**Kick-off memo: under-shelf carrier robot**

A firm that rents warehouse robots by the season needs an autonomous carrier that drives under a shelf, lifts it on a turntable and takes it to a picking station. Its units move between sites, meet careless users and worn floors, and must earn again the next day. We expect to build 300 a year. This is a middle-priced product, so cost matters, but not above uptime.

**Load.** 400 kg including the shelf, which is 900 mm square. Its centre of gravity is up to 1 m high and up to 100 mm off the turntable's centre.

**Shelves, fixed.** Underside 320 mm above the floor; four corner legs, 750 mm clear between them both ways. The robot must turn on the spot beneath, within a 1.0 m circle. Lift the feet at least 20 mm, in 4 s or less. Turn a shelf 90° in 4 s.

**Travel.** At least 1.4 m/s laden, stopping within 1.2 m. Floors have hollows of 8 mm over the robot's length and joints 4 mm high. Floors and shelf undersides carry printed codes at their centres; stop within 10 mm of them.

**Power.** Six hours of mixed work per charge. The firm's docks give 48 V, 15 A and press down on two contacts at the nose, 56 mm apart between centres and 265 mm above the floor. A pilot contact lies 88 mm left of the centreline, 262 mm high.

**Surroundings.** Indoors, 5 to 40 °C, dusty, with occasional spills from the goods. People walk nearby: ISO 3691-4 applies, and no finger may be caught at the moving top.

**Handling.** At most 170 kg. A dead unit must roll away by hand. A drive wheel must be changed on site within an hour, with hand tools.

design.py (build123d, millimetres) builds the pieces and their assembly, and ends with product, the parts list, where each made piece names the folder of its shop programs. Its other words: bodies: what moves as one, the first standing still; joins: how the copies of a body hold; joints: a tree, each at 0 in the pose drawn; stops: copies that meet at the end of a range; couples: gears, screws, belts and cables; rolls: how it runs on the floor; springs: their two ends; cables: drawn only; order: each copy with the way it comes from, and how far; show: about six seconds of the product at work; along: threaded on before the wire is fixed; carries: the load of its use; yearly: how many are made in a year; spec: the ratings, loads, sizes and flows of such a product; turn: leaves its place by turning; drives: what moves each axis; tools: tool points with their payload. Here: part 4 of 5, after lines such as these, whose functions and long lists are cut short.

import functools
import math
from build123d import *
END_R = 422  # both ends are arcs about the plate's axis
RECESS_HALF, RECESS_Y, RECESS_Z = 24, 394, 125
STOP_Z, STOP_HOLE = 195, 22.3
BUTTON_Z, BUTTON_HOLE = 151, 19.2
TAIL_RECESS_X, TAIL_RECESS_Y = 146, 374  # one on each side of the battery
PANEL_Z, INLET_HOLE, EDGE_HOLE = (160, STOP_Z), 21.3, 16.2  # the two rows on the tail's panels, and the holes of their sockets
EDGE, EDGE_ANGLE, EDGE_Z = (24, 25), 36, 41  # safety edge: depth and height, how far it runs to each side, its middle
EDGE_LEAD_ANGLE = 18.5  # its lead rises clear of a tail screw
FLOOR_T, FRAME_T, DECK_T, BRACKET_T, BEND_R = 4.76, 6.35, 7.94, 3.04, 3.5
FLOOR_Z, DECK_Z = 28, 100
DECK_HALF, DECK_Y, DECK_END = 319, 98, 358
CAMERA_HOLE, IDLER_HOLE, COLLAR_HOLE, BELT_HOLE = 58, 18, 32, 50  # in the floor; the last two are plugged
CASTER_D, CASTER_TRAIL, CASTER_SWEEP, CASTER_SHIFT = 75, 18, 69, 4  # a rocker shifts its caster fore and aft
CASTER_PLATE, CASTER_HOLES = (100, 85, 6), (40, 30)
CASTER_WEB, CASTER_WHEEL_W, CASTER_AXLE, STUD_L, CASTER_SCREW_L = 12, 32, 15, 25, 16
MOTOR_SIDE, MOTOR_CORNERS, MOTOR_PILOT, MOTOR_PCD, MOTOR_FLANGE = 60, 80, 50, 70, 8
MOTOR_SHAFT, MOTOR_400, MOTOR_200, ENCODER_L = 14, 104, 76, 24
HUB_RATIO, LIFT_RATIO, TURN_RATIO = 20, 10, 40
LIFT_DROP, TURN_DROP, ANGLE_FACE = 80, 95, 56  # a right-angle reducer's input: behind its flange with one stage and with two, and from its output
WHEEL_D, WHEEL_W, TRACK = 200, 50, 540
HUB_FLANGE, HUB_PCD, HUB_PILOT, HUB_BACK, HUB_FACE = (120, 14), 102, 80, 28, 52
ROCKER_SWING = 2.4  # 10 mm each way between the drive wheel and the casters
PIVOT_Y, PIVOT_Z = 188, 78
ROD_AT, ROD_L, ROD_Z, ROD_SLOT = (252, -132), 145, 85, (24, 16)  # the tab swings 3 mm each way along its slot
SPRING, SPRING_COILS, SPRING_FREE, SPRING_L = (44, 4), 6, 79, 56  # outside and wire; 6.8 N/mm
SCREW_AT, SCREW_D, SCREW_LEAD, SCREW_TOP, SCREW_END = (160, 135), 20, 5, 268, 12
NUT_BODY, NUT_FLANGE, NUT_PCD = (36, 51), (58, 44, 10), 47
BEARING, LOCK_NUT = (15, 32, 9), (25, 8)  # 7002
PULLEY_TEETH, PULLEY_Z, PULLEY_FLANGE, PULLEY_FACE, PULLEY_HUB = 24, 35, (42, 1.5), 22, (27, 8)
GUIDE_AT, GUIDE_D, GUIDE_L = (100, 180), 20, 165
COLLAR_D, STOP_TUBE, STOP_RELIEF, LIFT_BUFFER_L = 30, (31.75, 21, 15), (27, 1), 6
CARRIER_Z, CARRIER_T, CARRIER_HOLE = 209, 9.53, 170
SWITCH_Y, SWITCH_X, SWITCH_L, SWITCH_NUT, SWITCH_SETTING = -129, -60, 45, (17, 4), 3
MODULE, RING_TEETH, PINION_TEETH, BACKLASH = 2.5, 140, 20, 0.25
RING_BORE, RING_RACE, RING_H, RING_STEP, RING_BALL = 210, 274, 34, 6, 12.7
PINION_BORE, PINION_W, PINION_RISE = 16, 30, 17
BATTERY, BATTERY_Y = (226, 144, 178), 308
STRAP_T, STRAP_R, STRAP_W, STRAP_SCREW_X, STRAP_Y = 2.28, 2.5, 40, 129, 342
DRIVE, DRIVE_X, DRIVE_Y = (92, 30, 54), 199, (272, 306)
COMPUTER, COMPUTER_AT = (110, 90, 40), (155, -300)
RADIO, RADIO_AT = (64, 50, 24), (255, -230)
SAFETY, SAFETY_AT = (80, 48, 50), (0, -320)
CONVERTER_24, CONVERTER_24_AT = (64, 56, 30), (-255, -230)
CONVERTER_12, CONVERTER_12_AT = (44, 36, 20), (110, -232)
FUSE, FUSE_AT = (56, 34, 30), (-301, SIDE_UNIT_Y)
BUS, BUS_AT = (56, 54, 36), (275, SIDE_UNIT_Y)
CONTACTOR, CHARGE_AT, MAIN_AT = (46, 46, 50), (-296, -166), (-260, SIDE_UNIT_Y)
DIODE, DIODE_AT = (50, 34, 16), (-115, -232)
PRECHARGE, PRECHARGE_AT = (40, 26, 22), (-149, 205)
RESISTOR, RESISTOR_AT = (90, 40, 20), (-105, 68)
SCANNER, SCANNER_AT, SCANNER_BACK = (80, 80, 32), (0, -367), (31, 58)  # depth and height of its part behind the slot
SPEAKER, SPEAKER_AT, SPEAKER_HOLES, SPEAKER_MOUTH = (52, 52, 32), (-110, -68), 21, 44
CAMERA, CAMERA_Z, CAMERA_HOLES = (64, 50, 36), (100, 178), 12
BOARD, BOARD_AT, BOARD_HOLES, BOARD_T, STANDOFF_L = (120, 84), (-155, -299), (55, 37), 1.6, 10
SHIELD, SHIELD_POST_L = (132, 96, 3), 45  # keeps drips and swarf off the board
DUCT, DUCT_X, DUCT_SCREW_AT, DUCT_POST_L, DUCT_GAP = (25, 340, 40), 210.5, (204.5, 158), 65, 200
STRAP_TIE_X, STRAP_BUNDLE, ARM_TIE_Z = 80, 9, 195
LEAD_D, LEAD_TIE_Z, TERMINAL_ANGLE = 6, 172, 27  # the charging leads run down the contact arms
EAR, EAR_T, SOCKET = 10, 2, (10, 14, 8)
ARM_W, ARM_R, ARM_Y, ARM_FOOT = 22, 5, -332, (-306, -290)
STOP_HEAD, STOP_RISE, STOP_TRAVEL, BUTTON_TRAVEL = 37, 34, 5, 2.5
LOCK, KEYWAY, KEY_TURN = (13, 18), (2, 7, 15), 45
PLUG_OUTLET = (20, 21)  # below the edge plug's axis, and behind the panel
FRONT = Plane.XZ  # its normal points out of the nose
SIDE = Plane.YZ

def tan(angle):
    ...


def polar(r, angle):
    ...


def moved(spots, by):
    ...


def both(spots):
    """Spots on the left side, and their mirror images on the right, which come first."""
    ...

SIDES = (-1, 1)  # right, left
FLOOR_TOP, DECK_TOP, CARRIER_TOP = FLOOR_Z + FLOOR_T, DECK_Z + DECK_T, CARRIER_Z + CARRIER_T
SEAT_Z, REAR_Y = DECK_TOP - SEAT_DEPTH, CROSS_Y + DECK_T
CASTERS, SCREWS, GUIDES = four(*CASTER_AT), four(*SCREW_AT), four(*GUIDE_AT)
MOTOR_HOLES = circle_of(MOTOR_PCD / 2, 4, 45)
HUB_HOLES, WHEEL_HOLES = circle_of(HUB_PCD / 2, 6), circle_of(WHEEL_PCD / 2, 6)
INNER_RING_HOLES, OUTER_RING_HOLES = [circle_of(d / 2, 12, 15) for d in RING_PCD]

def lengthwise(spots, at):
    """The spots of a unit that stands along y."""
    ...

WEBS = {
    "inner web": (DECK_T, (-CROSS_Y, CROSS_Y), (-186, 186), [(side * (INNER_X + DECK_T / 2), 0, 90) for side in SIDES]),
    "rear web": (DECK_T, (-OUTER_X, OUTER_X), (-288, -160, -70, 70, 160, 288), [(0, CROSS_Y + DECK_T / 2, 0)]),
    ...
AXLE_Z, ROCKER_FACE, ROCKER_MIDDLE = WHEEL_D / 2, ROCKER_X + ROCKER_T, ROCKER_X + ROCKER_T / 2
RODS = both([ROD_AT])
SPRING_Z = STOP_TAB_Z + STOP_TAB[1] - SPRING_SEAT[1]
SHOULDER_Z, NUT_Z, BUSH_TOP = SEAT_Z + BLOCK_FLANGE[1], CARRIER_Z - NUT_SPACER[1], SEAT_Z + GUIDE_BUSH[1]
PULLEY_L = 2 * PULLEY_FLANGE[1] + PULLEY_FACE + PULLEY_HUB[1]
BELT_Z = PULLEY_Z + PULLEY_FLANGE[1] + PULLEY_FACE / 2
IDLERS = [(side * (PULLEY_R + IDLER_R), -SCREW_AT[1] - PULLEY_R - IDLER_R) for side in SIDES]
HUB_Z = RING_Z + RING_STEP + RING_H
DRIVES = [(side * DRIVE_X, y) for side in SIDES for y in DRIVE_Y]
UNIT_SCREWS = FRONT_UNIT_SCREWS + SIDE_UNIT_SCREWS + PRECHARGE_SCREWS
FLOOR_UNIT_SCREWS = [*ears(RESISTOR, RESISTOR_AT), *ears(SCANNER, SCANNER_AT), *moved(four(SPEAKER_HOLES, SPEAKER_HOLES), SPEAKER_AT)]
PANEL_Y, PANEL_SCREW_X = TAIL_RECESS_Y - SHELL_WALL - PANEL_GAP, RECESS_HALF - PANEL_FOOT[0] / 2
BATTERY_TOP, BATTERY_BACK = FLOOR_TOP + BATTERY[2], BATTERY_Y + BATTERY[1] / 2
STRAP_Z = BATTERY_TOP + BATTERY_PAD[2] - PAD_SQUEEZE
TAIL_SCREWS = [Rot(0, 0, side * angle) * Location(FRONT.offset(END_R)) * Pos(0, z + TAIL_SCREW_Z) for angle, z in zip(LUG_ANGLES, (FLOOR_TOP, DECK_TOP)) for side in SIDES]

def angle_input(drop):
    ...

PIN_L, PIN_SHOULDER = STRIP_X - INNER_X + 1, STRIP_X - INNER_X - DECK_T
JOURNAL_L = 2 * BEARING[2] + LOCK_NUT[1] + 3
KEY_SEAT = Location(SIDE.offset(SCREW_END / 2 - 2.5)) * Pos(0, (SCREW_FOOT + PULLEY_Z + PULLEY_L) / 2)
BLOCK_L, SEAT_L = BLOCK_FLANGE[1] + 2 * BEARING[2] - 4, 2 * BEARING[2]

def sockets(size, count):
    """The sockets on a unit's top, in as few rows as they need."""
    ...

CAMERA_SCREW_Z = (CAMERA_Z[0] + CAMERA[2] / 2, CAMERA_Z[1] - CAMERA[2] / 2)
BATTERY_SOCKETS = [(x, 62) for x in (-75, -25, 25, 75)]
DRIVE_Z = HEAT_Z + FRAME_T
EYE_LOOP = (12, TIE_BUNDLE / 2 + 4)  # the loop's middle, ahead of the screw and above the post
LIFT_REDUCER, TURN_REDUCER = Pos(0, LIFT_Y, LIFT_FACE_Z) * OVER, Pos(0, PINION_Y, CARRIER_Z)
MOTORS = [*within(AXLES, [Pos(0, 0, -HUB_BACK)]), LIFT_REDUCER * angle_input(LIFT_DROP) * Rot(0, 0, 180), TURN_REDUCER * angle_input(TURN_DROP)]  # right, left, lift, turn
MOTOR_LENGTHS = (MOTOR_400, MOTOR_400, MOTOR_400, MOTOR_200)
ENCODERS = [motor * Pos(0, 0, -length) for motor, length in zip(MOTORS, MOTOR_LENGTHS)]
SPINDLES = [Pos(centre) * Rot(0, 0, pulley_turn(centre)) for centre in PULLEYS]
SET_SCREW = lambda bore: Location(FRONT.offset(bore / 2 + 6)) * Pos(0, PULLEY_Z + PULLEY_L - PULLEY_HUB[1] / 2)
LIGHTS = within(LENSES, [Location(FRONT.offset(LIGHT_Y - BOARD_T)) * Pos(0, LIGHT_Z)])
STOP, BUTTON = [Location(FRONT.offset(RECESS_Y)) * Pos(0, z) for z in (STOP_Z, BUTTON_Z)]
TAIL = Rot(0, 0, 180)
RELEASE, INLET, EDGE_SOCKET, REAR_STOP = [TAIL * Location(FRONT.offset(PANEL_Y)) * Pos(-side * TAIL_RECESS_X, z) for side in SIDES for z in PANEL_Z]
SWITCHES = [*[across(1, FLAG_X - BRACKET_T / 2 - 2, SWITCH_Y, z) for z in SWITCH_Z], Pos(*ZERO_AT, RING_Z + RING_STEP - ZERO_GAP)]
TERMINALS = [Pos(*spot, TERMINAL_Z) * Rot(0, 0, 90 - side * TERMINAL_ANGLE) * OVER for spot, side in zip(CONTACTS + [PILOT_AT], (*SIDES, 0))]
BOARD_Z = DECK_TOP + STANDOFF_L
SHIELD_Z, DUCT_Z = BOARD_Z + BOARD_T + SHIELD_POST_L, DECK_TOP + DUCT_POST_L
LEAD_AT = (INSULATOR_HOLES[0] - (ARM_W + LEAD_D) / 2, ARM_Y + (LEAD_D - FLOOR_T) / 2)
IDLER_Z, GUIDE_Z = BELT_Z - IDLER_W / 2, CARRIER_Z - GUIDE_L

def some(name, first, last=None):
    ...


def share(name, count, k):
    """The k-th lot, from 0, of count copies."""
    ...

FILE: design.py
def made(name, material, finish):
    return {name: {"folder": name.lower().replace(" ", "_"), "material": material, "finish": finish}}


def bought(name, what, material, finish, grams, threads=(), **more):
    return {name: {"bought": what, "material": material, "finish": finish, "grams": grams, **({"threads": list(threads)} if threads else {}), **more}}


def thread(d, spots, z0, z1, pitch=None, male=False, place=Location()):
    pitch = pitch or {3: 0.5, 4: 0.7, 5: 0.8, 6: 1, 8: 1.25}[d]
    return [{"male": male, "d": d, "pitch": pitch, "from": list((place * Pos(x, y, z0)).position), "to": list((place * Pos(x, y, z1)).position)} for x, y in spots]


AXIS = [(0, 0)]
STEEL, ALUMINIUM, FRAME_PAINT = "mild steel S235", "aluminium 6061-T6", "#3a3d40 paint"
YELLOW, BLACK = "#f5a623 plastic", "#2b2b2d plastic"
SERVO_400 = "servo motor 48 V 400 W, 1.27 N m at 3000 rpm, frame 60, with 24 V spring brake and 2500-line encoder"
SERVO_200 = "servo motor 48 V 200 W, 0.64 N m at 3000 rpm, frame 60, with 24 V spring brake and 2500-line encoder"
HUB_GEAR = "planetary hub reducer 20:1, two stages, 80 N m, with sealed wheel bearings for 4 kN"
LIFT_GEAR, TURN_GEAR = "right-angle planetary reducer 10:1, frame 60, 15 N m", "right-angle planetary reducer 40:1, frame 60, 50 N m"
CASTER, WHEEL = "heavy twin-wheel swivel caster 75 x 32, polyurethane, 100 high, 450 kg", "drive wheel 200 x 50, polyurethane on cast iron"
BALL_SCREW, SLEWING_RING = "ball screw and nut 20 x 5, thread 154 long, ends machined, 15.2 kN", "four-point ball slewing ring 355 x 210 x 40, 140 teeth module 2.5, with lip seals"
ANGULAR, IDLER = "angular contact ball bearing 7002, 15 x 32 x 9, sealed", "smooth belt idler 40 x 24, bore 8, on two ball bearings"
STOP_BUTTON, START_BUTTON = "emergency stop button 22 mm, 37 mm head, twist release, 2 NC", "panel push button 19 mm, momentary, raised, 2 NO, 24 V 5 A"
RELEASE_BUTTON, INLET_SOCKET = "panel key switch 19 mm, spring return, key free only when off, 2 changeover contacts, 24 V 5 A", "panel socket 21 mm, two poles, 30 A, touch-proof, with cap"
EDGE_INLET = "panel socket M12, four poles, A-coded, for a 16 mm hole"
STANDARD = {  # machine screws that have no lock nut carry a nylon locking patch
    "ISO4762 M3x8": ["Board screw"], "ISO4762 M4x6": ["Floor screw"], "ISO4762 M4x8": ["Unit screw", "Foot screw", "Drive screw"], "ISO4762 M4x10": ["Flag screw", "Camera screw"],
    "ISO4762 M5x8": ["Tail bracket screw"], "ISO4762 M5x10": ["Bracket screw", "Bush screw"], "ISO4762 M5x12": ["Lift reducer screw", "Pinion screw", "Panel screw"], "ISO4762 M5x16": ["Post screw", "Motor screw", "Pilot screw"],
    "ISO4762 M5x20": ["Contact screw"], "ISO4762 M5x25": ["Cover screw"], "ISO4762 M6x12": ["Cradle screw", "Arm screw"], "ISO4762 M6x16": ["Plate screw"], "ISO4762 M6x18": ["Nut screw", "Carrier screw"],
    "ISO4762 M6x20": ["Block screw"], "ISO4762 M6x30": ["Strap screw", "Heat plate screw"], "ISO4762 M8x20": ["Wheel screw", "Hub screw"],
    "ISO4762 M8x25": ["Hub reducer screw", "Guide screw"], "ISO4762 M8x35": ["Ring screw"], "ISO4762 M8x90": ["Idler screw"], "ISO10642 M6x16": ["Rail screw"], "ISO4017 M6x20": ["Tension screw"],
    "ISO7380 M4x8": ["Skirt screw"], "ISO7380 M4x16": ["Insulator screw"], "ISO7380 M5x8": ["Tie screw", "Duct screw"], "ISO7380 M5x12": ["Shell screw", "Tail screw", "Guard screw"], "ISO7380 M5x20": ["Turn reducer screw"], "ISO7380 M8x16": ["Collar screw", "Caster screw"],
    "TAPPING 2.9x9.5": ["Light screw"], "ISO4026 M5x6": ["Set screw"], "INSERT M5x8": ["Insert"], "ISO2338 4x16": ["Dowel"], "ISO7089 M5": ["Cover washer"], "ISO7089 M6": ["Cradle washer"],
    "ISO7040 M8": ["Caster nut", "Idler nut"], "ISO7040 M10": ["Rod nut"], "ISO2338 10x16": ["Ring dowel"],
}
PULLEY_THREAD = lambda bore: thread(5, [(0, PULLEY_L - PULLEY_HUB[1] / 2)], bore / 2, PULLEY_HUB[0] / 2, place=Location(FRONT))
PIECES = [
    made("Cover", "ABS", YELLOW), made("Front shell", "ABS", BLACK), made("Rear shell", "ABS", BLACK), made("Plate", ALUMINIUM, "#56575b anodised"),
    made("Lens", "PC", "#10e8ee plastic"), made("Light board", "FR4", "white plastic"), made("Interface board", "FR4", "green plastic"),
    made("Shell lug", "ABS", BLACK), made("Cover lug", "ABS", BLACK), made("Liner", "ABS", "#111111 plastic"), made("Skirt", "ABS", BLACK), made("Pane", "acrylic", "clear"),
    made("Wheel guard", "ABS", BLACK), made("Board shield", "ABS", BLACK), made("Gutter", "ABS", BLACK), made("Drain spout", "ABS", BLACK), made("Rocker spring", "spring steel", "blackened steel"),
    made("Insulator", "acetal (POM)", YELLOW), made("Contact", "copper", "copper"), made("Pilot contact", "copper", "nickel"), made("Contact sleeve", "copper", "copper"), made("Pilot sleeve", "copper", "copper"),
    *[made(name, STEEL, FRAME_PAINT) for name in ("Floor plate", "Front deck", "Right rear deck", "Left rear deck", "Side deck", "Inner web", "Rear web", "Cross web", "Pivot web", "Outer web", "Nose web",
                                                  "Stop tab", "Tension lug", "Side rail", "Side strip", "Rocker", "Pivot tube", "Caster shoe")],
    *[made(name, STEEL, "zinc steel") for name in ("Carrier", "Nut spacer", "Bearing cap", "Guide collar", "Motor cradle", "Cradle bar", "Tail bracket", "Switch bracket", "Switch flag", "Camera post", "Battery strap", "Battery stop", "Contact arm",
                                                   "Service panel", "Stop panel")],
    *[made(name, ALUMINIUM, "aluminium") for name in ("Cover post", "Heat spacer", "Bearing block", "Idler spacer", "Stop tube", "Heat plate", "Spring cap")],
    made("Hub", ALUMINIUM, "black anodised"), made("Pivot pin", "steel C45", "blackened steel"), made("Pinion", "case-hardening steel 16MnCr5", "blackened steel"),
    *[{name: {"bought": size}} for size, names in STANDARD.items() for name in names],
    bought("Caster stud", f"threaded weld stud M8 x {STUD_L}, unplated", STEEL, "steel", 7, thread(8, AXIS, 0, -STUD_L, male=True)),
    bought("Stop rod", f"threaded rod M10 x {ROD_L} to DIN 976, 8.8", "steel", "zinc steel", 72, thread(10, AXIS, 0, -ROD_L, 1.5, True)),
    bought("Small plug", f"blind grommet for a {COLLAR_HOLE} hole in 5 plate", "rubber", "black rubber", 4), bought("Large plug", f"blind grommet for a {BELT_HOLE} hole in 5 plate", "rubber", "black rubber", 10),
    bought("Caster mount", CASTER, "steel", "zinc steel", 550), bought("Caster fork", CASTER, "steel", "zinc steel", 540), bought("Caster wheel", CASTER, "polyurethane", "#b5442a plastic", 335),
    bought("Motor 400 W", SERVO_400, "aluminium", "black paint", 1350), bought("Encoder 400 W", SERVO_400, "PA6", "dark grey plastic", 90), bought("Motor shaft 400 W", SERVO_400, "steel", "steel", 70),
    bought("Motor 200 W", SERVO_200, "aluminium", "black paint", 1000), bought("Encoder 200 W", SERVO_200, "PA6", "dark grey plastic", 90), bought("Motor shaft 200 W", SERVO_200, "steel", "steel", 70),
    bought("Hub reducer case", HUB_GEAR, "steel", "grey paint", 2100, thread(8, HUB_HOLES, 0, HUB_FLANGE[1]) + thread(5, MOTOR_HOLES, -HUB_BACK, 12 - HUB_BACK)),
    bought("Hub reducer input", HUB_GEAR, "steel", "steel", 120), bought("Hub reducer output", HUB_GEAR, "steel", "steel", 1200, thread(8, WHEEL_HOLES, HUB_FACE, HUB_FACE - 14)),
    bought("Lift reducer case", LIFT_GEAR, "steel", "aluminium", 1250, thread(5, MOTOR_HOLES, 0, -12) + thread(5, MOTOR_HOLES, 0, 12, place=angle_input(LIFT_DROP))),
    bought("Lift reducer input", LIFT_GEAR, "steel", "steel", 120), bought("Lift reducer output", LIFT_GEAR, "steel", "steel", 330),
    bought("Turn reducer case", TURN_GEAR, "steel", "aluminium", 1400, thread(5, MOTOR_HOLES, 0, -12) + thread(5, MOTOR_HOLES, 0, 12, place=angle_input(TURN_DROP))),
    bought("Turn reducer input", TURN_GEAR, "steel", "steel", 120), bought("Turn reducer output", TURN_GEAR, "steel", "steel", 400, thread(5, AXIS, PINION_RISE + PINION_W - 1, PINION_RISE + PINION_W - 15)),
    bought("Wheel centre", WHEEL, "cast iron", "grey paint", 2950), bought("Tyre", WHEEL, "polyurethane", "#b5442a plastic", 510),
    bought("Pivot bush", "flanged plain bush 20 x 23 x 21.5, flange 30, plastic", "filled pa6 with solid lubricant", "dark grey plastic", 3.8),
    bought("Pivot shim", "shim ring DIN 988 20 x 28 x 0.5", "steel", "bright steel", 1.2),
    bought("Rocker buffer", "buffer ring 28 x 10 x 12, 90 Shore A", "polyurethane", "black rubber", 7.7), bought("Lift buffer", "buffer ring 32 x 20.5 x 6, 90 Shore A", "polyurethane", "black rubber", 3.4),
    bought("Ball screw", BALL_SCREW, "bearing steel", "bright steel", 460, thread(SCREW_D, AXIS, 0, SCREW_TOP - SHOULDER_Z, SCREW_LEAD, True) + thread(BEARING[0], AXIS, -SEAT_L, -JOURNAL_L, 1, True)),
    bought("Ball nut", BALL_SCREW, "bearing steel", "grey steel", 338, thread(SCREW_D, AXIS, 0, -NUT_BODY[1], SCREW_LEAD)),
    bought("Bearing inner ring", ANGULAR, "bearing steel", "ground steel", 10), bought("Bearing outer ring", ANGULAR, "bearing steel", "ground steel", 20),
    bought("Bearing nut", "bearing lock nut M15x1, 25 x 8", "steel", "blackened steel", 16, thread(BEARING[0], AXIS, 0, -LOCK_NUT[1], 1)),
    bought("Key", "shaft key 4 x 4 x 25 to DIN 6885 A", "steel C45", "steel", 3),
    bought("Screw pulley", "timing pulley HTD 5M, 24 teeth, 20 mm belt, bore 12, keyway", "aluminium 6061", "aluminium", 68, PULLEY_THREAD(SCREW_END)),
    bought("Motor pulley", "timing pulley HTD 5M, 24 teeth, 20 mm belt, bore 14, keyway", "aluminium 6061", "aluminium", 64, PULLEY_THREAD(MOTOR_SHAFT)),
    bought("Belt", "timing belt HTD 5M, 20 wide, endless, 1455 long, 291 teeth", "rubber", "black rubber", 100, flexible=True),
    bought("Idler sleeve", IDLER, "steel", "steel", 25), bought("Idler roller", IDLER, "aluminium 6061", "aluminium", 75),
    bought("Guide bush", "long linear ball bush 20 x 32 x 80, flanged, two rows, 1400 N running, 2740 N at rest", "bearing steel", "ground steel", 260),
    bought("Guide post", "hardened and ground shaft 20 h6 x 165, both ends tapped M8", "bearing steel", "chrome", 390, thread(8, AXIS, 0, 20) + thread(8, AXIS, GUIDE_L, GUIDE_L - 20)),
    bought("Proximity switch", "inductive proximity switch M12, flush, 4 mm, PNP, 24 V", "brass", "nickel", 25, thread(12, AXIS, -1, 6 - SWITCH_L, 1, True)),
    bought("Switch nut", "hex lock nut M12x1, 17 across flats, 4 high", "brass", "nickel", 4.6, thread(12, AXIS, 0, SWITCH_NUT[1], 1)),
    bought("Pinion washer", "large washer 5.3 x 22 x 2", "steel", "zinc steel", 5.6),
    bought("Slewing inner ring", SLEWING_RING, "alloy steel 42CrMo4", "blackened steel", 6400),
    bought("Slewing geared ring", SLEWING_RING, "alloy steel 42CrMo4", "blackened steel", 9300, thread(8, OUTER_RING_HOLES, RING_H, RING_H - 18)),
    bought("Camera", "code-reading camera with ring light, 12 V 3 W, Ethernet", "aluminium", "black paint", 170, thread(4, [(side * CAMERA_HOLES, -CAMERA[2] / 2) for side in SIDES], 0, -9, place=Location(SIDE.offset(CAMERA[0] / 2)))),
    bought("Battery", "lithium iron phosphate battery pack 48 V 24 Ah, with protection board, thermistor, CAN, on/off input and handle", "steel", "#2456a0 paint", 12500),
    bought("Battery pad", "self-adhesive foam pad 60 x 30 x 3", "EPDM foam", "black rubber", 0.8),
    bought("Servo drive", "servo drive 48 V 15 A, 45 A peak, isolated CAN, with 24 V logic supply, two-channel safe torque off, quick-stop input, encoder output, brake output and braking chopper", "aluminium", "black paint", 320),
    bought("Computer", "fanless navigation computer 12 V 15 W, with inertial sensor", "aluminium", "aluminium", 600),
    bought("Radio", "wireless client 2.4 and 5.8 GHz, 12 V 3 W, with two aerials", "ABS", "dark grey plastic", 130),
    bought("Safety controller", "programmable two-channel safety controller 24 V 5 W, with speed monitor for two encoders, field-select outputs, delayed 2 A outputs and feedback from two contactors", "PC", "yellow plastic", 250),
    bought("Converter 24 V", "DC-DC converter 48 V to 24 V, 120 W, common minus, short-circuit proof", "aluminium", "aluminium", 230),
    bought("Converter 12 V", "DC-DC converter 24 V to 12 V, 40 W, common minus, short-circuit proof", "aluminium", "aluminium", 70),
    bought("Fuse block", "covered fuse block 58 V, 60 A main, 30 A charge, 15 A service and two 5 A fuses", "PA6", "black plastic", 120),
    bought("Bus block", "covered two-pole distribution block 48 V 100 A, with four 25 A branch fuses", "PA6", "grey plastic", 160),
    bought("Contactor", "sealed DC contactor 48 V 100 A, coil 24 V 3 W, with mirror contact and terminal cover", "PBT-GF30", "black plastic", 200),
    bought("Precharge relay", "potted precharge relay 60 V 5 A with 22 ohm pulse resistor, coil 24 V", "PBT-GF30", "black plastic", 50),
    bought("Charge diode", "potted ideal-diode module 100 V 40 A, with a fused sense terminal on its input", "aluminium", "black paint", 60),
    bought("Edge socket", EDGE_INLET, "brass", "nickel", 14, thread(16, AXIS, 0, -14, 1.5, True) + thread(12, AXIS, 3, -7, 1)), bought("Edge socket nut", EDGE_INLET, "brass", "nickel", 3, thread(16, AXIS, 0, 3, 1.5)),
    bought("Edge plug", "angled cable plug M12, four poles, A-coded, with coupling screw and cord grip", "PA6", "black plastic", 10, thread(12, AXIS, 3, -5, 1, True)),
    bought("Safety edge", "self-adhesive pressure-sensitive safety edge 24 x 25, 550 long, with 8k2 end resistor", "rubber EPDM", "black rubber", 220),
    bought("Braking resistor", "aluminium-clad braking resistor 3.9 ohm 100 W", "aluminium", "aluminium", 150),
    bought("Scanner", "safety laser scanner (lidar) 24 V 6 W, protective field 3 m, with two safety outputs, two pairs of field-select inputs and Ethernet", "PC", "#1c1c1e plastic", 450),
    bought("Speaker", "splashproof voice and warning loudspeaker, 52 square, 8 ohm 5 W", "steel", "black paint", 90),
    bought("Standoff", "brass board standoff M3, 10 high, with a stud", "brass", "brass", 2.2, thread(3, AXIS, 0, -6, male=True) + thread(3, AXIS, STANDOFF_L, STANDOFF_L - 7)),
    bought("Shield post", f"brass board standoff M3, {SHIELD_POST_L} high, with a stud", "brass", "brass", 9.8, thread(3, AXIS, 0, -6, male=True) + thread(3, AXIS, SHIELD_POST_L, SHIELD_POST_L - 7)),
    bought("Cable duct", "slotted cable duct 25 x 40, 340 long", "PVC", "grey plastic", 55), bought("Duct lid", "snap-on lid for cable duct 25 wide, 340 long", "PVC", "grey plastic", 17, flexible=True),

    bought("Duct post", f"steel hexagon standoff M5, {DUCT_POST_L} high, with a stud", "steel", "zinc steel", 28, thread(5, AXIS, 0, -6, male=True) + thread(5, AXIS, DUCT_POST_L, DUCT_POST_L - 9)),
    bought("Eye tie", "screw-mount cable tie 4.8 wide, eye 5.2", "PA6", "black plastic", 1), bought("Strap tie", "cable tie 4.8 wide", "PA6", "black plastic", 1, flexible=True),
    bought("Lead tie", "short cable tie 4.8 wide", "PA6", "black plastic", 0.7, flexible=True),
    bought("Ring terminal", "crimp ring terminal M5, 4-6 mm2", "copper, tinned", "tin", 2),
    bought("Stop button body", STOP_BUTTON, "PA6", "black plastic", 14, thread(22, AXIS, -0.5, -13, 1.5, True)), bought("Stop button head", STOP_BUTTON, "PA6", "#e0162b plastic", 14),
    bought("Stop button nut", STOP_BUTTON, "PA6", "grey plastic", 4, thread(22, AXIS, 0, 6, 1.5)), bought("Stop button contacts", STOP_BUTTON, "PA6", "grey plastic", 28),
    bought("Start button body", START_BUTTON, "stainless steel 304", "stainless steel", 22, thread(19, AXIS, 0, -16, 1, True)), bought("Start button", START_BUTTON, "stainless steel 304", "light grey paint", 4),
    bought("Start button nut", START_BUTTON, "brass", "nickel", 4, thread(19, AXIS, 0, 3, 1)),
    bought("Release button body", RELEASE_BUTTON, "stainless steel 304", "stainless steel", 22, thread(19, AXIS, 0, -16, 1, True)), bought("Release button", RELEASE_BUTTON, "stainless steel 304", "light grey paint", 4),
    bought("Release button nut", RELEASE_BUTTON, "brass", "nickel", 4, thread(19, AXIS, 0, 3, 1)),
    bought("Charging socket", INLET_SOCKET, "PA6", "black plastic", 20, thread(21, AXIS, 0, -18, 1, True)), bought("Charging socket nut", INLET_SOCKET, "PA6", "black plastic", 1.2, thread(21, AXIS, 0, 4, 1)),
]

X, Y, Z = (1, 0, 0), (0, 1, 0), (0, 0, 1)
DOWN, AHEAD, RIGHT = (0, 0, -1), (0, -1, 0), (-1, 0, 0)
HANDS, CORNER_NAMES = ("right", "left"), ("front right", "front left", "rear right", "rear left")
bodies, joints, couples, joins, stops, springs, order = {"frame": []}, [], [], [], [], [], []


def hinge(name, on, members, point, axis, **more):
    bodies[name] = members
    joints.append({"name": name, "type": "hinge", "on": on, "moves": name, "at": list(point), "axis": list(axis), **more})


def slide(name, body, members, point, axis, *travel):
    bodies[body] = members
    joints.append({"name": name, "type": "slide", "on": "frame", "moves": body, "at": list(point), "axis": list(axis), "range": list(travel)})


def put(names, way=Z, travel=40):
    return {"put": [names] if isinstance(names, str) else list(names), "from": list(way), "travel": travel}


def led(names, *moves):
    """Put in along several straight moves, which are listed from its place outward."""
    return {"put": put(names)["put"], "path": [list(move) for move in moves]}


def group(name, *steps):
    first = {"put": steps[0]["put"]}
    return {"group": name, "steps": [first, *steps[1:]]}


def way_of(place, sign=1):
    return [round(sign * v, 4) for v in Plane(place).z_dir]


def motor_parts(k):
    size, n = ("400 W", k + 1) if k < 3 else ("200 W", 1)
    return [f"Motor {size}-{n}", f"Encoder {size}-{n}", f"Motor shaft {size}-{n}"]


def motor_steps(k):
    return put(motor_parts(k), way_of(MOTORS[k], -1)), put(share("Motor screw", 4, k), way_of(MOTORS[k], -1), 20)


def reducer_parts(name, n=1):
    return [f"{name} reducer {part}-{n}" for part in ("case", "input", "output")]


def geared(k, name, on, output, reducer, ratio, point, axis):
    """A motor's rotor, which follows its reducer's output."""
    hinge(f"{name} rotor", on, [motor_parts(k)[2], reducer[1]], point, axis)
    couples.append({"follows": f"{name} rotor", "drive": output, "ratio": ratio, "between": reducer[1:], "unit": True})


# Frame: MIG fillet welds, and plug welds on the tabs; it is then stress relieved, machined and tapped. The studs are screwed in, plug welded and masked for the powder
REAR_DECKS = ("Right rear deck-1", "Left rear deck-1")
WEB_COPIES = {name.capitalize(): some(name.capitalize(), 1, len(places)) for name, (_, _, _, places) in WEBS.items()}
joins += [[copy, "Floor plate-1", "weld"] for names in WEB_COPIES.values() for copy in names]
joins += [[copy, "Front deck-1", "weld"] for name in ("Inner web", "Cross web", "Outer web", "Nose web") for copy in some(name, 1, 2)]
joins += [[copy, "Front deck-1", "weld"] for copy in ["Tension lug-1", *some("Caster stud", 1, 8)]]
for n, deck in enumerate(REAR_DECKS, 1):
    joins += [[copy, deck, "weld"] for copy in (f"Inner web-{n}", "Rear web-1", f"Nose web-{n + 2}")] + [[f"Side deck-{n}", f"Pivot web-{n}", "weld"]]
    joins += [[copy, "Rear web-1", "weld"] for copy in (f"Inner web-{n}", f"Pivot web-{n}", f"Nose web-{n + 2}", f"Side deck-{n}")]
    joins += [[copy, f"Cross web-{n}", "weld"] for copy in (f"Inner web-{n}", f"Outer web-{n}", f"Nose web-{n}")]
order += [group("frame", put("Floor plate-1"), *[put(names) for names in WEB_COPIES.values()], put(["Front deck-1", *REAR_DECKS, *some("Side deck", 1, 2)]),
                put("Tension lug-1"), put(some("Caster stud", 1, 8))),
          {"put": ["@frame"]}, put(some("Cover post", 1, 4)), put(some("Post screw", 1, 4), DOWN, 20),
          put(some("Stop rod", 1, 2)), led(some("Rod nut", 3, 4), (0, 0, -20), (0, 80, 0), (0, 0, -70)), put(some("Rocker buffer", 1, 2), Z, ROD_L)]

# Bogies. The rod nuts set the springs to length on a level floor. With the plate off, an M8 screw run down through each stop tab raises the drive wheels, and a dead robot rolls on its casters
bogie_steps, caster_steps = [], []
for k, (hand, side) in enumerate(zip(HANDS, SIDES)):
    n, out, back, reducer = k + 1, (side, 0, 0), (-side, 0, 0), reducer_parts("Hub", k + 1)
    rocker, tube, shoe, tab, bushes = f"Rocker-{n}", f"Pivot tube-{n}", f"Caster shoe-{n}", f"Stop tab-{n}", share("Pivot bush", 2, k)
    wheel, guard = [f"Wheel centre-{n}", f"Tyre-{n}"], f"Wheel guard-{n}"
    hinge(f"{hand} rocker", "frame", [rocker, tube, shoe, tab, *bushes, reducer[0], *motor_parts(k)[:2], *share("Motor screw", 4, k), *share("Hub reducer screw", 6, k), guard, *share("Guard screw", 2, k),
                                      f"Caster mount-{n + 2}", *share("Caster screw", 4, k)], (side * ROCKER_MIDDLE, PIVOT_Y, PIVOT_Z), X, range=[-ROCKER_SWING, ROCKER_SWING])
    hinge(f"{hand} wheel", f"{hand} rocker", [reducer[2], *wheel, *share("Wheel screw", 6, k)], (side * TRACK / 2, 0, AXLE_Z), X)
    geared(k, hand, f"{hand} rocker", f"{hand} wheel", reducer, HUB_RATIO, MOTORS[k].position, X)
    joins += [[tube, rocker, "weld"], [shoe, rocker, "weld"], [tab, rocker, "weld"], *[[bush, tube, "press"] for bush in bushes], *[[f"Rocker buffer-{m}", f"Stop rod-{n}", "press"] for m in (n, n + 2)],
              [f"Side strip-{n}", f"Side rail-{n}", "weld"]]
    stops += [{"joint": f"{hand} rocker", "at": end * ROCKER_SWING, "between": [tab, f"Rocker buffer-{n + 1 - end}"]} for end in SIDES]
    springs.append({"copy": f"Rocker spring-{n}", "from": ["frame", [*RODS[k], SPRING_Z + SPRING_L]], "to": [f"{hand} rocker", [*RODS[k], SPRING_Z]]})
    bogie_steps += [group(f"{hand} bogie", put(rocker), put(tube, out, 110), put(shoe), put(tab, out), put(bushes[0], back), put(bushes[1], out), put(reducer, out), put(share("Hub reducer screw", 6, k), back),
                          *motor_steps(k), put(guard, out, 70), put(share("Guard screw", 2, k), out)),
                    put(f"@{hand} bogie", Z, 220), put(share("Pivot shim", 2, k), Z, 80), put(f"Pivot pin-{n}", out, PIN_L + 5),
                    put(f"Rocker buffer-{n + 2}", Z, 80), put(f"Rocker spring-{n}", Z, 100), put(f"Spring cap-{n}", Z, 80), put(f"Rod nut-{n}"), put(wheel, out, 90), put(share("Wheel screw", 6, k), out),
                    group(f"{hand} side", put(f"Side rail-{n}"), put(f"Side strip-{n}", out)), put(f"@{hand} side", out), put(share("Rail screw", 6, k), out)]

for k, (corner, (x, y)) in enumerate(zip(CORNER_NAMES, CASTERS)):
    twins, fasteners = share("Caster wheel", 2, k), share("Caster nut" if y < 0 else "Caster screw", 4, k % 2)
    hinge(f"{corner} swivel", "frame" if y < 0 else f"{HANDS[k % 2]} rocker", some("Caster fork", k + 1), (x, y, DECK_Z), Z)
    hinge(f"{corner} caster", f"{corner} swivel", twins, (x, y + CASTER_TRAIL, CASTER_D / 2), X)
    drop = (STUD_L - DECK_T - CASTER_PLATE[2] if y < 0 else CASTER_SCREW_L) + 0.05  # the second pair comes in over the wheels; half a turn of the swivel lets a driver at it
    caster_steps += [put([f"Caster mount-{k + 1}", f"Caster fork-{k + 1}", *twins], DOWN, 100), put(fasteners[:2], DOWN, 80),
                     *[led(copy, (0, 0, -drop), (side * 12, 0, 0), (0, 0, -80)) for copy, side in zip(fasteners[2:], SIDES)]]

LIFT_ENDS = (round(BUSH_TOP + STOP_TUBE[2] + LIFT_BUFFER_L - CARRIER_Z, 2), round(SEAT_Z - GUIDE_Z, 2))  # buffers and collars, just past the switches
slide("lift", "carrier", ["Carrier-1", *some("Ball nut", 1, 4), *some("Nut spacer", 1, 4), *some("Nut screw", 1, 24), *some("Carrier screw", 1, 8), *some("Guide post", 1, 4), *some("Guide screw", 1, 4),
                          *some("Guide collar", 1, 4), *some("Collar screw", 1, 4), "Switch flag-1", *some("Flag screw", 1, 2), "Proximity switch-3", *some("Switch nut", 5, 6),
                          "Turn reducer case-1", *some("Turn reducer screw", 1, 4), *motor_parts(3)[:2], *share("Motor screw", 4, 3), "Slewing inner ring-1", *some("Ring screw", 1, 12), *some("Ring dowel", 1, 4)], (0, 0, CARRIER_Z), Z, *LIFT_ENDS)
stops += [{"joint": "lift", "at": LIFT_ENDS[0], "between": ["Carrier-1", "Lift buffer-1"]}, {"joint": "lift", "at": LIFT_ENDS[1], "between": ["Guide collar-1", "Guide bush-1"]}]
order += [{"put": ["Belt-1"], "in_place": "wound"}]  # endless: it stands slack along the webs of the empty frame, and the five pulleys come down inside it
for k, (corner, (x, y)) in enumerate(zip(CORNER_NAMES, SCREWS)):
    n = k + 1
    upper, lower = [[f"Bearing inner ring-{m}", f"Bearing outer ring-{m}"] for m in (n, n + 4)]
    hinge(f"{corner} screw", "frame", [f"Ball screw-{n}", upper[0], lower[0], f"Bearing nut-{n}", f"Key-{n}", f"Screw pulley-{n}", f"Set screw-{n}"], (x, y, SHOULDER_Z), Z)
    couples.append({"follows": f"{corner} screw", "drive": "lift", "ratio": -360 / SCREW_LEAD, "between": [f"Ball screw-{n}", f"Ball nut-{n}"], "unit": True})
    if k:
        couples.append({"follows": f"{corner} screw", "drive": "front right screw", "between": [f"Screw pulley-{n}", "Screw pulley-1"], "belt": "Belt-1"})
    order += [group(f"{corner} spindle", put([f"Ball screw-{n}", f"Ball nut-{n}"]), put(f"Nut spacer-{n}", Z, 80), put(share("Nut screw", 6, k), DOWN, 25)),
              group(f"{corner} jack", put(f"Bearing block-{n}"), put(lower), put(upper), put(f"Bearing cap-{n}"), put(f"@{corner} spindle", Z, 90), put(f"Bearing nut-{n}", DOWN, 70),
                    put(f"Key-{n}", way_of(SPINDLES[k] * KEY_SEAT), 10), put(f"Screw pulley-{n}", DOWN), put(f"Set screw-{n}", way_of(SPINDLES[k] * SET_SCREW(SCREW_END)), 15)),
              put(f"@{corner} jack", Z, 90), put(share("Block screw", 4, k), Z, 22)]
hinge("lift pulley", "frame", ["Lift reducer output-1", "Motor pulley-1", "Set screw-5"], LIFT_REDUCER.position, Z)
couples.append({"follows": "lift pulley", "drive": "front right screw", "between": ["Motor pulley-1", "Screw pulley-1"], "belt": "Belt-1"})
geared(2, "lift", "frame", "lift pulley", reducer_parts("Lift"), LIFT_RATIO, MOTORS[2].position, Y)
joins += [["Cradle bar-1", "Motor cradle-1", "weld"]]
order += [group("lift drive", put("Motor cradle-1"), put("Cradle bar-1", AHEAD), put(reducer_parts("Lift"), Z, 80), put(some("Lift reducer screw", 1, 4), DOWN), put("Motor pulley-1", DOWN),
                put("Set screw-5", way_of(SPINDLES[4] * SET_SCREW(MOTOR_SHAFT)), 15), *motor_steps(2)),
          put("@lift drive", Z, 90)]
for k, (hand, (x, y)) in enumerate(zip(HANDS, IDLERS)):
    hinge(f"{hand} idler", "frame", some("Idler roller", k + 1), (x, y, BELT_Z), Z)
    couples.append({"follows": f"{hand} idler", "drive": "lift pulley", "between": [f"Idler roller-{k + 1}", "Motor pulley-1"], "belt": "Belt-1", "crossed": True})
    from_nose = (SIDES[k] * 35, -2, 0), (0, -220, 0)
    order += [led(f"Idler spacer-{k + 1}", *from_nose), led([f"Idler sleeve-{k + 1}", f"Idler roller-{k + 1}"], *from_nose), put(f"Idler screw-{k + 1}", DOWN, 90), put(f"Idler nut-{k + 1}", Z, 20)]
joins += [[f"Lift buffer-{n}", f"Stop tube-{n}", "glue"] for n in range(1, 5)]
order += [put("Tension screw-1", AHEAD, 25), put(some("Cradle washer", 1, 4)), put(some("Cradle screw", 1, 4)), put(some("Guide bush", 1, 4)), put(some("Bush screw", 1, 16)), put(some("Stop tube", 1, 4)), put(some("Lift buffer", 1, 4)),
          group("cameras", put("Camera post-1"), put(some("Camera", 1, 2), RIGHT), put(some("Camera screw", 1, 4), X)), put("@cameras", Z, 160), put(some("Foot screw", 1, 2), Z, 20),
          put("Switch bracket-1"), put(some("Bracket screw", 1, 2), Z, 20), put(some("Proximity switch", 1, 2), RIGHT, 30), put(["Switch nut-1", "Switch nut-3"], X, 20), put(["Switch nut-2", "Switch nut-4"], RIGHT, 30),
          put(["Braking resistor-1", "Speaker-1"], Z, 120), put("Scanner-1", AHEAD, 90), put(some("Floor screw", 1, len(FLOOR_UNIT_SCREWS)), Z, 20), *bogie_steps, *caster_steps,
          put(["Computer-1", "Radio-1", "Safety controller-1", "Converter 24 V-1", "Converter 12 V-1", "Fuse block-1", "Bus block-1", "Precharge relay-1", "Charge diode-1", *some("Contactor", 1, 2)]),
          put(some("Unit screw", 1, len(UNIT_SCREWS)))]

hinge("turn", "carrier", ["Slewing geared ring-1", "Hub-1", *some("Hub screw", 1, 12), *some("Dowel", 1, 2), "Liner-1", "Pane-1", "Plate-1", "Skirt-1", *some("Skirt screw", 1, 12), *some("Plate screw", 1, 6)], (0, 0, HUB_Z), Z)
hinge("pinion", "carrier", ["Turn reducer output-1", "Pinion-1", "Pinion washer-1", "Pinion screw-1"], TURN_REDUCER.position, Z)
couples.append({"follows": "pinion", "drive": "turn", "ratio": -RING_TEETH / PINION_TEETH, "between": ["Pinion-1", "Slewing geared ring-1"]})
geared(3, "turn", "carrier", "pinion", reducer_parts("Turn"), TURN_RATIO, MOTORS[3].position, Y)
joins += [[dowel, "Hub-1", "press"] for dowel in some("Dowel", 1, 2)] + [[dowel, "Carrier-1", "press"] for dowel in some("Ring dowel", 1, 4)] + [["Pane-1", "Liner-1", "glue"]]
joins += [[plug, "Floor plate-1", "snap"] for plug in some("Small plug", 1, 4) + some("Large plug", 1, 5)]
order += [group("carrier", put("Carrier-1"), put(some("Ring dowel", 1, 4)), put(some("Guide post", 1, 4), DOWN), put(some("Guide screw", 1, 4)), put(reducer_parts("Turn"), DOWN, 60), put(some("Turn reducer screw", 1, 4)), *motor_steps(3),
                put("Switch flag-1", DOWN), put(some("Flag screw", 1, 2), DOWN, 20), put("Proximity switch-3", DOWN), put("Switch nut-5"), put("Switch nut-6", DOWN)),
          put("@carrier", Z, 240), put(some("Carrier screw", 1, 8)),
          put(some("Guide collar", 1, 4), DOWN), put(some("Collar screw", 1, 4), DOWN), put([*some("Small plug", 1, 4), *some("Large plug", 1, 5)], DOWN, 15),
          put(["Slewing inner ring-1", "Slewing geared ring-1"], Z, 60), put(some("Ring screw", 1, 12)), put("Pinion-1"), put("Pinion washer-1"), put("Pinion screw-1"),
          group("hub", put("Hub-1"), put(some("Dowel", 1, 2))), put("@hub"), put(some("Hub screw", 1, 12)),
          group("liner", put("Liner-1"), put("Pane-1", DOWN)), put("@liner", Z, 100)]

joins += [["Battery pad-1", "Battery strap-1", "glue"]] + [[tie, "Battery strap-1", "tie"] for tie in some("Strap tie", 1, 2)]
joins += [join for n in (1, 2) for join in ([f"Lead tie-{n}", f"Contact arm-{n}", "tie"], [f"Duct lid-{n}", f"Cable duct-{n}", "snap"])]
order += [put(some("Tail bracket", 1, 4)), put(some("Tail bracket screw", 1, 4), Z, 20),
          put(some("Heat spacer", 1, 6)), put(some("Heat plate", 1, 2)), put(some("Heat plate screw", 1, 4)), put(some("Servo drive", 1, 4)), put(some("Drive screw", 1, 8)),
          put(some("Standoff", 1, 4)), put("Interface board-1"), put(some("Shield post", 1, 4)), put("Board shield-1"), put(some("Board screw", 1, 4)),
          put(some("Duct post", 1, 4)), put(some("Cable duct", 1, 2)), put(some("Duct screw", 1, 4)),
          put(some("Contact arm", 1, 2)), put(some("Arm screw", 1, 4)),
          put(some("Eye tie", 1, 2), Y, 10), put(some("Tie screw", 1, 2), Y, 15),
          group("charging block", put("Insulator-1"), put([*some("Contact", 1, 2), "Pilot contact-1"]), put([*some("Contact sleeve", 1, 2), "Pilot sleeve-1"], DOWN),
                put(some("Ring terminal", 1, 3), DOWN), put([*some("Contact screw", 1, 2), "Pilot screw-1"], DOWN)),
          put("@charging block"), put(some("Insulator screw", 1, 4)), put("Battery-1", Y, 200), put("Battery stop-1"), put(some("Foot screw", 3, 4)),
          group("strap", put("Battery strap-1"), put("Battery pad-1", DOWN, 10)), put("@strap", Z, 120), put(some("Strap screw", 1, 2)),
          put(["Service panel-1", "Stop panel-1"]), put(some("Panel screw", 1, 4), Z, 20),
          put(["Release button body-1", "Release button-1"], Y), put("Release button nut-1", AHEAD, 30), put("Charging socket-1", Y), put("Charging socket nut-1", AHEAD, 20),
          put("Edge socket-1", Y), put("Edge socket nut-1", AHEAD, 20), put(["Stop button body-2", "Stop button head-2"], Y), put("Stop button nut-2", AHEAD, 20), put("Stop button contacts-2"),
          {"put": some("Strap tie", 1, 2) + some("Lead tie", 1, 2), "in_place": "tied"}, put(some("Duct lid", 1, 2), Z, 10)]

# Covers: lugs, gutter, spouts and lenses are bonded with acrylic adhesive
slide("stop", "stop head", ["Stop button head-1"], STOP.position, Y, 0, STOP_TRAVEL)
slide("start", "start button", ["Start button-1"], BUTTON.position, Y, 0, BUTTON_TRAVEL)
slide("rear stop", "rear stop head", ["Stop button head-2"], REAR_STOP.position, AHEAD, 0, STOP_TRAVEL)
hinge("release", "frame", ["Release button-1"], RELEASE.position, AHEAD, range=[0, KEY_TURN])
joins += [[lug, "Front shell-1", "glue"] for lug in some("Shell lug", 1, 4)] + [["Safety edge-1", "Rear shell-1", "glue"]]
joins += [[f"Insert-{n}", f"Shell lug-{n}", "press"] for n in range(1, 5)]  # knurled and melted in
joins += [[lens, "Front shell-1", "glue"] for lens in some("Lens", 1, 2)] + [[lug, "Cover-1", "glue"] for lug in some("Cover lug", 1, 4)]
joins += [[copy, "Gutter-1", "glue"] for copy in some("Cover lug", 1, 4) + some("Drain spout", 1, 4)]
light_steps = [put(names, way_of(light, -1)) for k, light in enumerate(LIGHTS) for names in (f"Lens-{k + 1}", f"Light board-{k + 1}", share("Light screw", 2, k))]
order += [group("nose", put("Front shell-1"), put(some("Shell lug", 1, 4), Y), put(some("Insert", 1, 4), DOWN, 12), *light_steps,
                put(["Stop button body-1", "Stop button head-1"], AHEAD), put("Stop button nut-1", Y), put("Stop button contacts-1", Y),
                put(["Start button body-1", "Start button-1"], AHEAD), put("Start button nut-1", Y)),
          put("@nose", AHEAD, 300), put(some("Shell screw", 1, 4), DOWN, 20),
          group("tail", put("Rear shell-1"), put("Safety edge-1", Y)),
          group("gutter", put("Gutter-1"), put(some("Drain spout", 1, 4), DOWN), put(some("Cover lug", 1, 4), DOWN, 80)),
          group("cover", put("Cover-1"), put("@gutter", DOWN, 220)), put("@cover", Z, 220), put(some("Cover washer", 1, 4)), put(some("Cover screw", 1, 4)),
          group("table top", put("Plate-1"), put("Skirt-1", DOWN), put(some("Skirt screw", 1, 12), DOWN, 20)), put("@table top", Z, 80), put(some("Plate screw", 1, 6)),
          put("@tail", Y, 300), *[put(f"Tail screw-{n}", way_of(TAIL * place), 20) for n, place in enumerate(TAIL_SCREWS, 1)], put("Edge plug-1", Y)]


def lead(d, colour, *corners, on=(), bend=3.4):
    """A cable through corners that are rounded to so many diameters; on names the bodies of its first points, and the rest lie on the frame."""
    points = [Vector(corner) for corner in corners]
    ways = [(b - a).normalized() for a, b in zip(points, points[1:])]
    owners = [*on, *["frame"] * (len(points) - len(on))]
    through = [(owners[0], points[0], ways[0])]
    for owner, point, before, after in zip(owners[1:], points[1:], ways, ways[1:]):
        back = bend * d * tan(before.get_angle(after) / 2)
        through += [(owner, point - before * back, before), (owner, point + after * back, after)]
    apart = [b for a, b in zip(through, through[1:]) if min((b[1] - a[1]).length, (b[1] - points[-1]).length) > 2]
    through = [through[0], *apart, (owners[-1], points[-1], ways[-1])]
    return {"d": d, "finish": f"{colour} rubber", "through": [[owner, [round(v, 1) for v in point], [round(v, 3) for v in way]] for owner, point, way in through]}


def plugs(size, centre, count, z=DECK_TOP, place=moved):
    return [(x, y, z + size[2] + SOCKET[2]) for x, y in place(sockets(size, count), centre)]


def up(plug, z):
    return plug, (plug[0], plug[1], z)


def down(plug, z):
    return up(plug, z)[::-1]


def out_x(plug, x):
    return plug, (x, plug[1], plug[2])


def out_y(plug, y):
    return plug, (plug[0], y, plug[2])


DUCT_LAYERS = [(4, 7.5), (4, 13), (3, 18.5), (2, 25.5)]  # how many cables lie side by side, and how high


def ducted(side, layer, lane, *ys):
    """Along a side's duct; the lanes count outward."""
    lanes, height = DUCT_LAYERS[layer]
    return [(side * (DUCT_X + (lane - (lanes - 1) / 2) * (DUCT[0] - 3) / lanes), y, DUCT_Z + height) for y in ys]


def over_nose(lane, *xs):
    """Through the ties on the contact arms, in rows of three, four and three."""
    row, level = [(row, k - (3 - abs(row)) / 2) for row in (-1, 0, 1) for k in range(4 - abs(row))][lane]
    return [(x, ARM_Y + FLOOR_T / 2 + EYE_LOOP[1] + 4.7 * row, ARM_TIE_Z + 5.4 * level) for x in xs]


def over_tail(lane, *xs):
    """Side by side on the battery's strap."""
    return [(x, STRAP_Y + (-15.5, -7, 1.5, 9, 15)[lane], STRAP_Z + STRAP_T + STRAP_BUNDLE / 2) for x in xs]


BOARD_PLUGS = [(17 * (k - 2.5), y) for y in (32, -32) for k in range(6)] + [(54, 0)]
BOARD_LEADS = ("24 V", "CAN", "coil", "speaker", "lift low", "lift high", "right light", "left light", "zero", "pilot", "safety", "computer", "pads")
board = {name: (x, y, BOARD_Z + BOARD_T) for name, (x, y) in zip(BOARD_LEADS, moved(BOARD_PLUGS, BOARD_AT))}
battery = [(x, BATTERY_Y + y, BATTERY_TOP + 14) for x, y in BATTERY_SOCKETS]  # plus, CAN, on/off, minus
fuse, bus, precharge = [plugs(size, centre, count, place=lengthwise) for size, centre, count in ((FUSE, FUSE_AT, 6), (BUS, BUS_AT, 9), (PRECHARGE, PRECHARGE_AT, 3))]
safety, computer = plugs(SAFETY, SAFETY_AT, 16), plugs(COMPUTER, COMPUTER_AT, 6)
diode = plugs(DIODE, DIODE_AT, 3)  # output, sense, input
charge, main = [plugs(CONTACTOR, centre, 4, place=lengthwise) for centre in (CHARGE_AT, MAIN_AT)]
volts_24, volts_12 = plugs(CONVERTER_24, CONVERTER_24_AT, 5), plugs(CONVERTER_12, CONVERTER_12_AT, 2)
radio, resistor, speaker = *plugs(RADIO, RADIO_AT, 1), *plugs(RESISTOR, RESISTOR_AT, 1, FLOOR_TOP), (*SPEAKER_AT, FLOOR_TOP + SPEAKER[2])
# The drives of the right wheel, the lift, the left wheel and the turntable; from the middle outward: CAN in, CAN out, supply, resistor, safety, encoder, motor
drive = [plugs(DRIVE, (x, y), 7, DRIVE_Z)[::1 if x > 0 else -1] for x, y in DRIVES]
power = [tuple((motor * Pos(0, MOTOR_SIDE / 2 + 12, 18 - length)).position) for motor, length in zip(MOTORS, MOTOR_LENGTHS)]
count = [tuple((encoder * Pos(0, MOTOR_SIDE / 2 + 8, -ENCODER_L / 2)).position) for encoder in ENCODERS]
terminal = [tuple((place * Pos(25, 0, 3.5)).position) for place in TERMINALS]
on_arm = [(x, y, terminal[0][2]) for x, y in both([LEAD_AT])]
light = [[tuple((place * Pos(0, 0, z)).position) for z in (0, -26)] for place in LIGHTS]
switch = [tuple((place * Pos(0, 0, -SWITCH_L)).position) for place in SWITCHES]
scanner = [(x, 6.5 - DECK_END, FLOOR_TOP + SCANNER_BACK[1]) for x in (-24, 14, 28)]  # field select, supply and outputs, Ethernet
camera = [(-CAMERA[0] / 2, -14, z) for z in CAMERA_SCREW_Z]
stop_back, button_back = (5, 47 - RECESS_Y, STOP_Z - 10), [(side * 4, 30 - RECESS_Y, BUTTON_Z) for side in SIDES]
rear_stop, release = (TAIL_RECESS_X + 10, PANEL_Y - 30, STOP_Z), (-TAIL_RECESS_X - 8.5, PANEL_Y - 25, PANEL_Z[0])
inlet = [(side * 4 - TAIL_RECESS_X, PANEL_Y - 18, PANEL_Z[1]) for side in SIDES]
edge_socket, edge_plug = [tuple((EDGE_SOCKET * Pos(0, y, z)).position) for y, z in ((0, -14), (-PLUG_OUTLET[0], PLUG_OUTLET[1]))]
edge_lead = (*polar(END_R + 3, 90 - EDGE_LEAD_ANGLE), EDGE_Z + EDGE[1] / 2)

# 48 V: the battery (24 Ah, 60 A fuse; 10 mm2) feeds the main contactor, the bus block and four drives (15 A, 45 A peak; 25 A fuse and 2 x 2.5 mm2 each).
#   Before the contactor closes, the precharge relay fills the drives' capacitors through 22 ohm (2.5 A at most, 5 A fuse) for one second.
#   Each drive has one cable for its motor's phases (10 A, 30 A peak) and brake, and one for the encoder. Braking charges the battery; if that is full, the resistor takes 775 W.
# 48 V charge, 15 A, 6 mm2: the plus contact reaches the 30 A fuse through the diode and the charge contactor, so the battery cannot feed the contacts even while that is closed.
#   The safety controller feeds the coil's plus, only at standstill and with no stop pressed, and reads the mirror contact. The board switches the coil's minus,
#   only when it reads both the dock's 4k7 between pilot and minus (1.3 to 1.5 V) and the charger's voltage on the contacts.
#   When the dock has switched off, and before the contactor opens, the contacts must read 0 V: a shorted diode, like a welded contactor, bars driving off.
#   The socket on the service panel (15 A fuse, 2.5 mm2) lies straight on the battery, so a hand charger revives a pack that has cut off.
# 24 V, 5 A, from the first converter, ahead of the main contactor: safety controller, scanner, coils, brakes, the drives' logic and encoders, board, switches, lights and speaker.
# 12 V, 3 A, from the second converter: computer, radio and both cameras. All rails share their minus, which is not joined to the frame.
# Safety: one cable joins each drive to the safety controller, with logic supply, quick stop, two torque-off channels, brake supply and the encoder's output. No stop loses a count.
#   Scanner: the drives brake on their ramp and stay alive, and the robot goes on when the field is clear. Reversing is held to 0.1 m/s.
#   The safety controller picks one of four fields from the wheels' speeds, over two opposed pairs of wires; an invalid pattern is a stop. The longest field is 1.4 m. Ethernet serves navigation only.
#   Either stop button, the safety edge or a missed ramp: quick stop, then at rest or after 1.2 s torque off, brake supply off and main contactor open.
#   The contactor's mirror contact comes back in its coil's cable, and bars a restart if it has welded. One pole of the start button resets; the other, held down, switches the battery on and off.
#   The key switch on the service panel opens both wheel brakes, with the torque off, only while its key is held turned; let go, they close.
# CAN runs from the board through the four drives to the battery. On the board, CAN and RS-485 each have a TVS array, and each kind of lead has a plug of its own.
cables = [
    # 48 V to the drives
    lead(8, "red", *up(battery[0], 263), *down(fuse[5], 207)),
    lead(8, "black", *up(battery[3], 254), (254, 281, 248), *down(bus[2], 163)),
    lead(8, "red", *up(fuse[3], 180), *down(main[1], 206)),
    lead(8, "red", *up(main[2], 211), (-195, 323, 254), *over_tail(2, -88, 87), (219, 329, 256), *down(bus[1], 193)),
    lead(8, "black", *up(bus[8], 177), (237, 306, 238), *over_tail(0, 84, -90), *down(drive[0][2], 240)),
    lead(8, "black", *up(bus[5], 168), (231, 319, 235), *over_tail(1, 85, -88), *down(drive[1][2], 240)),
    lead(8, "black", *up(bus[7], 167), (241, 280, 251), *down(drive[2][2], 215)),
    lead(8, "black", *up(bus[4], 235), *down(drive[3][2], 215)),
    lead(4, "red", *up(fuse[2], 179), *down(precharge[2], 226)),
    lead(4, "red", *up(precharge[1], 152), *down(main[3], 199)),
    # charging
    lead(6, "red", *up(fuse[1], 160), *ducted(-1, 2, 2, 191, -196), *down(charge[2], 188)),
    lead(6, "red", *up(charge[0], 189), (-230, -249, 179), *down(diode[0], 147)),
    lead(LEAD_D, "red", *up(diode[2], 156), (-41, -327, 139), *down(on_arm[0], 165), terminal[0]),
    lead(3, "grey", *up(diode[1], 145), *down(board["pads"], 128)),
    lead(LEAD_D, "black", *up(bus[0], 204), *ducted(1, 2, 2, 198, -162), (179, -193, 195), (40, -322, 130), *down(on_arm[1], 166), terminal[1]),
    lead(5, "red", *out_y(inlet[0], 261), *down(fuse[4], 165)),
    lead(5, "black", *out_y(inlet[1], 301), (-162, 319, 237), *over_tail(3, -116, 212), (296, 226, 194), *down(bus[3], 162)),
    # 24 V and 12 V
    lead(4, "red", *up(fuse[0], 152), (-272, 188, 176), *ducted(-1, 0, 3, 183, -178), *down(volts_24[3], 157)),
    lead(4, "black", *up(bus[6], 161), *ducted(1, 0, 3, 188, -223), *over_nose(6, 74, -109), *down(volts_24[0], 157)),
    lead(4, "black", *up(volts_24[1], 165), *over_nose(9, -79, 66), *down(volts_12[0], 156)),
    lead(4, "black", *up(volts_24[2], 183), *over_nose(0, -103, -66), (-45, -327, 181), *down(safety[0], 176)),
    lead(4, "black", *up(volts_24[4], 163), (-215, -240, 153), *down(board["24 V"], 126)),
    lead(4, "black", *up(volts_12[1], 148), *down(computer[2], 176)),
    # coils, mirror contacts, and the battery's on/off input
    lead(4, "grey", *up(main[0], 181), *ducted(-1, 1, 3, 183, -216), *over_nose(1, -108, -64), *down(safety[1], 176)),
    lead(4, "grey", *up(precharge[0], 146), *ducted(-1, 0, 0, 182, -176), *over_nose(7, -62, -40), (7, -321, 195), *down(safety[10], 171)),
    lead(4, "grey", *up(charge[1], 184), *down(board["coil"], 136)),
    lead(4, "yellow", *up(charge[3], 178), (-198, -195, 205), *down(safety[14], 178)),
    lead(4, "grey", *up(battery[2], 271), *ducted(1, 1, 0, 246, -173), (146, -230, 168), *over_nose(0, 105, 56), (28, -342, 190), *out_y(button_back[1], -350)[::-1]),
    # CAN
    lead(4, "violet", *up(drive[0][0], 211), (-165, 208, 187), *ducted(-1, 0, 1, 179, -168), *down(board["CAN"], 128)),
    lead(4, "violet", *up(drive[0][1], 205), *down(drive[1][1], 205)),
    lead(4, "violet", *up(drive[1][0], 202), *over_tail(4, -118, 88), (139, 336, 250), *down(drive[2][0], 198)),
    lead(4, "violet", *up(drive[2][1], 205), *down(drive[3][1], 205)),
    lead(4, "violet", *up(drive[3][0], 235), *down(battery[1], 239)),
    # motors, encoders and resistor
    lead(8, "orange", *up(power[0], 163), *ducted(-1, 3, 0, 91, 189), (-296, 224, 219), *down(drive[0][6], 249), on=["right rocker"] * 2),
    lead(5, "green", *up(count[0], 166), *ducted(-1, 2, 0, 97, 187), (-245, 231, 214), *down(drive[0][5], 206), on=["right rocker"] * 2),
    lead(8, "orange", *up(power[1], 182), *ducted(1, 3, 1, 74, 202), (241, 217, 210), *down(drive[2][6], 231), on=["left rocker"] * 2),
    lead(5, "green", *up(count[1], 190), *ducted(1, 2, 1, 93, 171), (205, 227, 203), *down(drive[2][5], 212), on=["left rocker"] * 2),

    lead(8, "orange", *up(drive[1][6], 228), (-269, 214, 199), *ducted(-1, 3, 1, 182, 82), *out_x(power[2], -54)[::-1]),
    lead(5, "green", *up(drive[1][5], 215), (-249, 268, 200), *ducted(-1, 2, 1, 173, 85), (-155, 30, 184), *out_x(count[2], -46)[::-1]),
    lead(8, "orange", *out_x(power[3], 48), (183, 62, 158), (198, 60, 201), *ducted(1, 3, 0, 100, 147), (210, 197, 205), (220, 237, 204), *down(drive[3][6], 231), on=["carrier"] * 2),
    lead(5, "green", *out_x(count[3], 43), (137, 93, 155), *ducted(1, 2, 0, 84, 204), *down(drive[3][5], 212), on=["carrier"] * 2),
    lead(5, "black", *up(resistor, 130), *ducted(-1, 1, 0, 80, 223), (-238, 253, 203), *down(drive[0][3], 219)),
    # stop circuit and scanner
    lead(5, "yellow", *up(drive[0][4], 231), (-245, 227, 209), *ducted(-1, 1, 1, 231, -189), (-171, -271, 174), *over_nose(3, -96, -65), (-41, -325, 174), (-6, -323, 194), *down(safety[5], 193)),
    lead(5, "yellow", *up(drive[1][4], 203), (-218, 288, 211), *ducted(-1, 1, 2, 182, -215), *over_nose(4, -75, -60), *down(safety[6], 178)),
    lead(5, "yellow", *up(drive[2][4], 226), (228, 228, 208), *ducted(1, 1, 1, 191, -218), *over_nose(3, 80, 56), *down(safety[4], 181)),
    lead(5, "yellow", *up(drive[3][4], 222), (234, 250, 201), *ducted(1, 1, 2, 181, -143), (209, -164, 202), *over_nose(4, 84, 18), *down(safety[8], 175)),
    lead(5, "yellow", *out_y(stop_back, -324), *down(safety[12], 182)),
    lead(4, "yellow", *out_x(rear_stop, 172), (255, 305, 201), *ducted(1, 1, 3, 176, -224), *over_nose(1, 97, 45), *down(safety[3], 175)),
    lead(4, "black", *up(edge_lead, 56), (147, 408, 117), *down(edge_plug, 134)),
    lead(4, "yellow", *out_y(edge_socket, 242), *ducted(1, 0, 0, 175, -179), *over_nose(7, 80, 73), *down(safety[13], 191)),
    lead(4, "grey", *out_x(release, -227), (-268, 303, 162), *ducted(-1, 0, 2, 173, -172), *over_nose(8, -75, -55), *down(safety[7], 188)),
    lead(4, "grey", *out_y(button_back[0], -350), (-43, -343, 191), *down(safety[2], 205)),
    lead(4, "yellow", *up(scanner[0], 179), *down(safety[15], 194)),
    lead(4, "black", *up(scanner[1], 177), *down(safety[9], 186)),
    lead(4, "black", *up(scanner[2], 106), (77, -339, 157), *down(computer[0], 176)),
    # data
    lead(4, "grey", *up(safety[11], 176), (-6, -294, 192), *down(board["safety"], 128)),
    lead(4, "blue", *up(computer[1], 162), *over_nose(5, 91, -97), (-82, -298, 163), *down(board["computer"], 126)),
    lead(4, "blue", *up(computer[5], 174), *down(radio, 151)),
    lead(5, "blue", *out_x(camera[0], -57), (-43, -43, 96), *down(computer[3], 178)),
    lead(5, "blue", *out_x(camera[1], -54), (-20, -143, 194), *down(computer[4], 204)),
    # speaker, switches, pilot contact and lights
    lead(4, "grey", *up(speaker, 112), *down(board["speaker"], 143)),
    lead(4, "grey", *out_x(switch[0], -116), *down(board["lift low"], 139)),
    lead(4, "grey", *out_x(switch[1], -126), *down(board["lift high"], 138)),
    lead(4, "grey", *up(switch[2], 147), (35, -264, 169), *down(board["zero"], 131), on=["carrier"] * 2),
    lead(3, "grey", *out_y(terminal[2], -321), *over_nose(8, 89, -7), *down(board["pilot"], 126)),
    lead(4, "grey", *light[0], (-177, -353, 165), *down(board["right light"], 124)),
    lead(4, "grey", *light[1], *over_nose(2, 79, -78), (-143, -358, 175), *down(board["left light"], 125)),
]
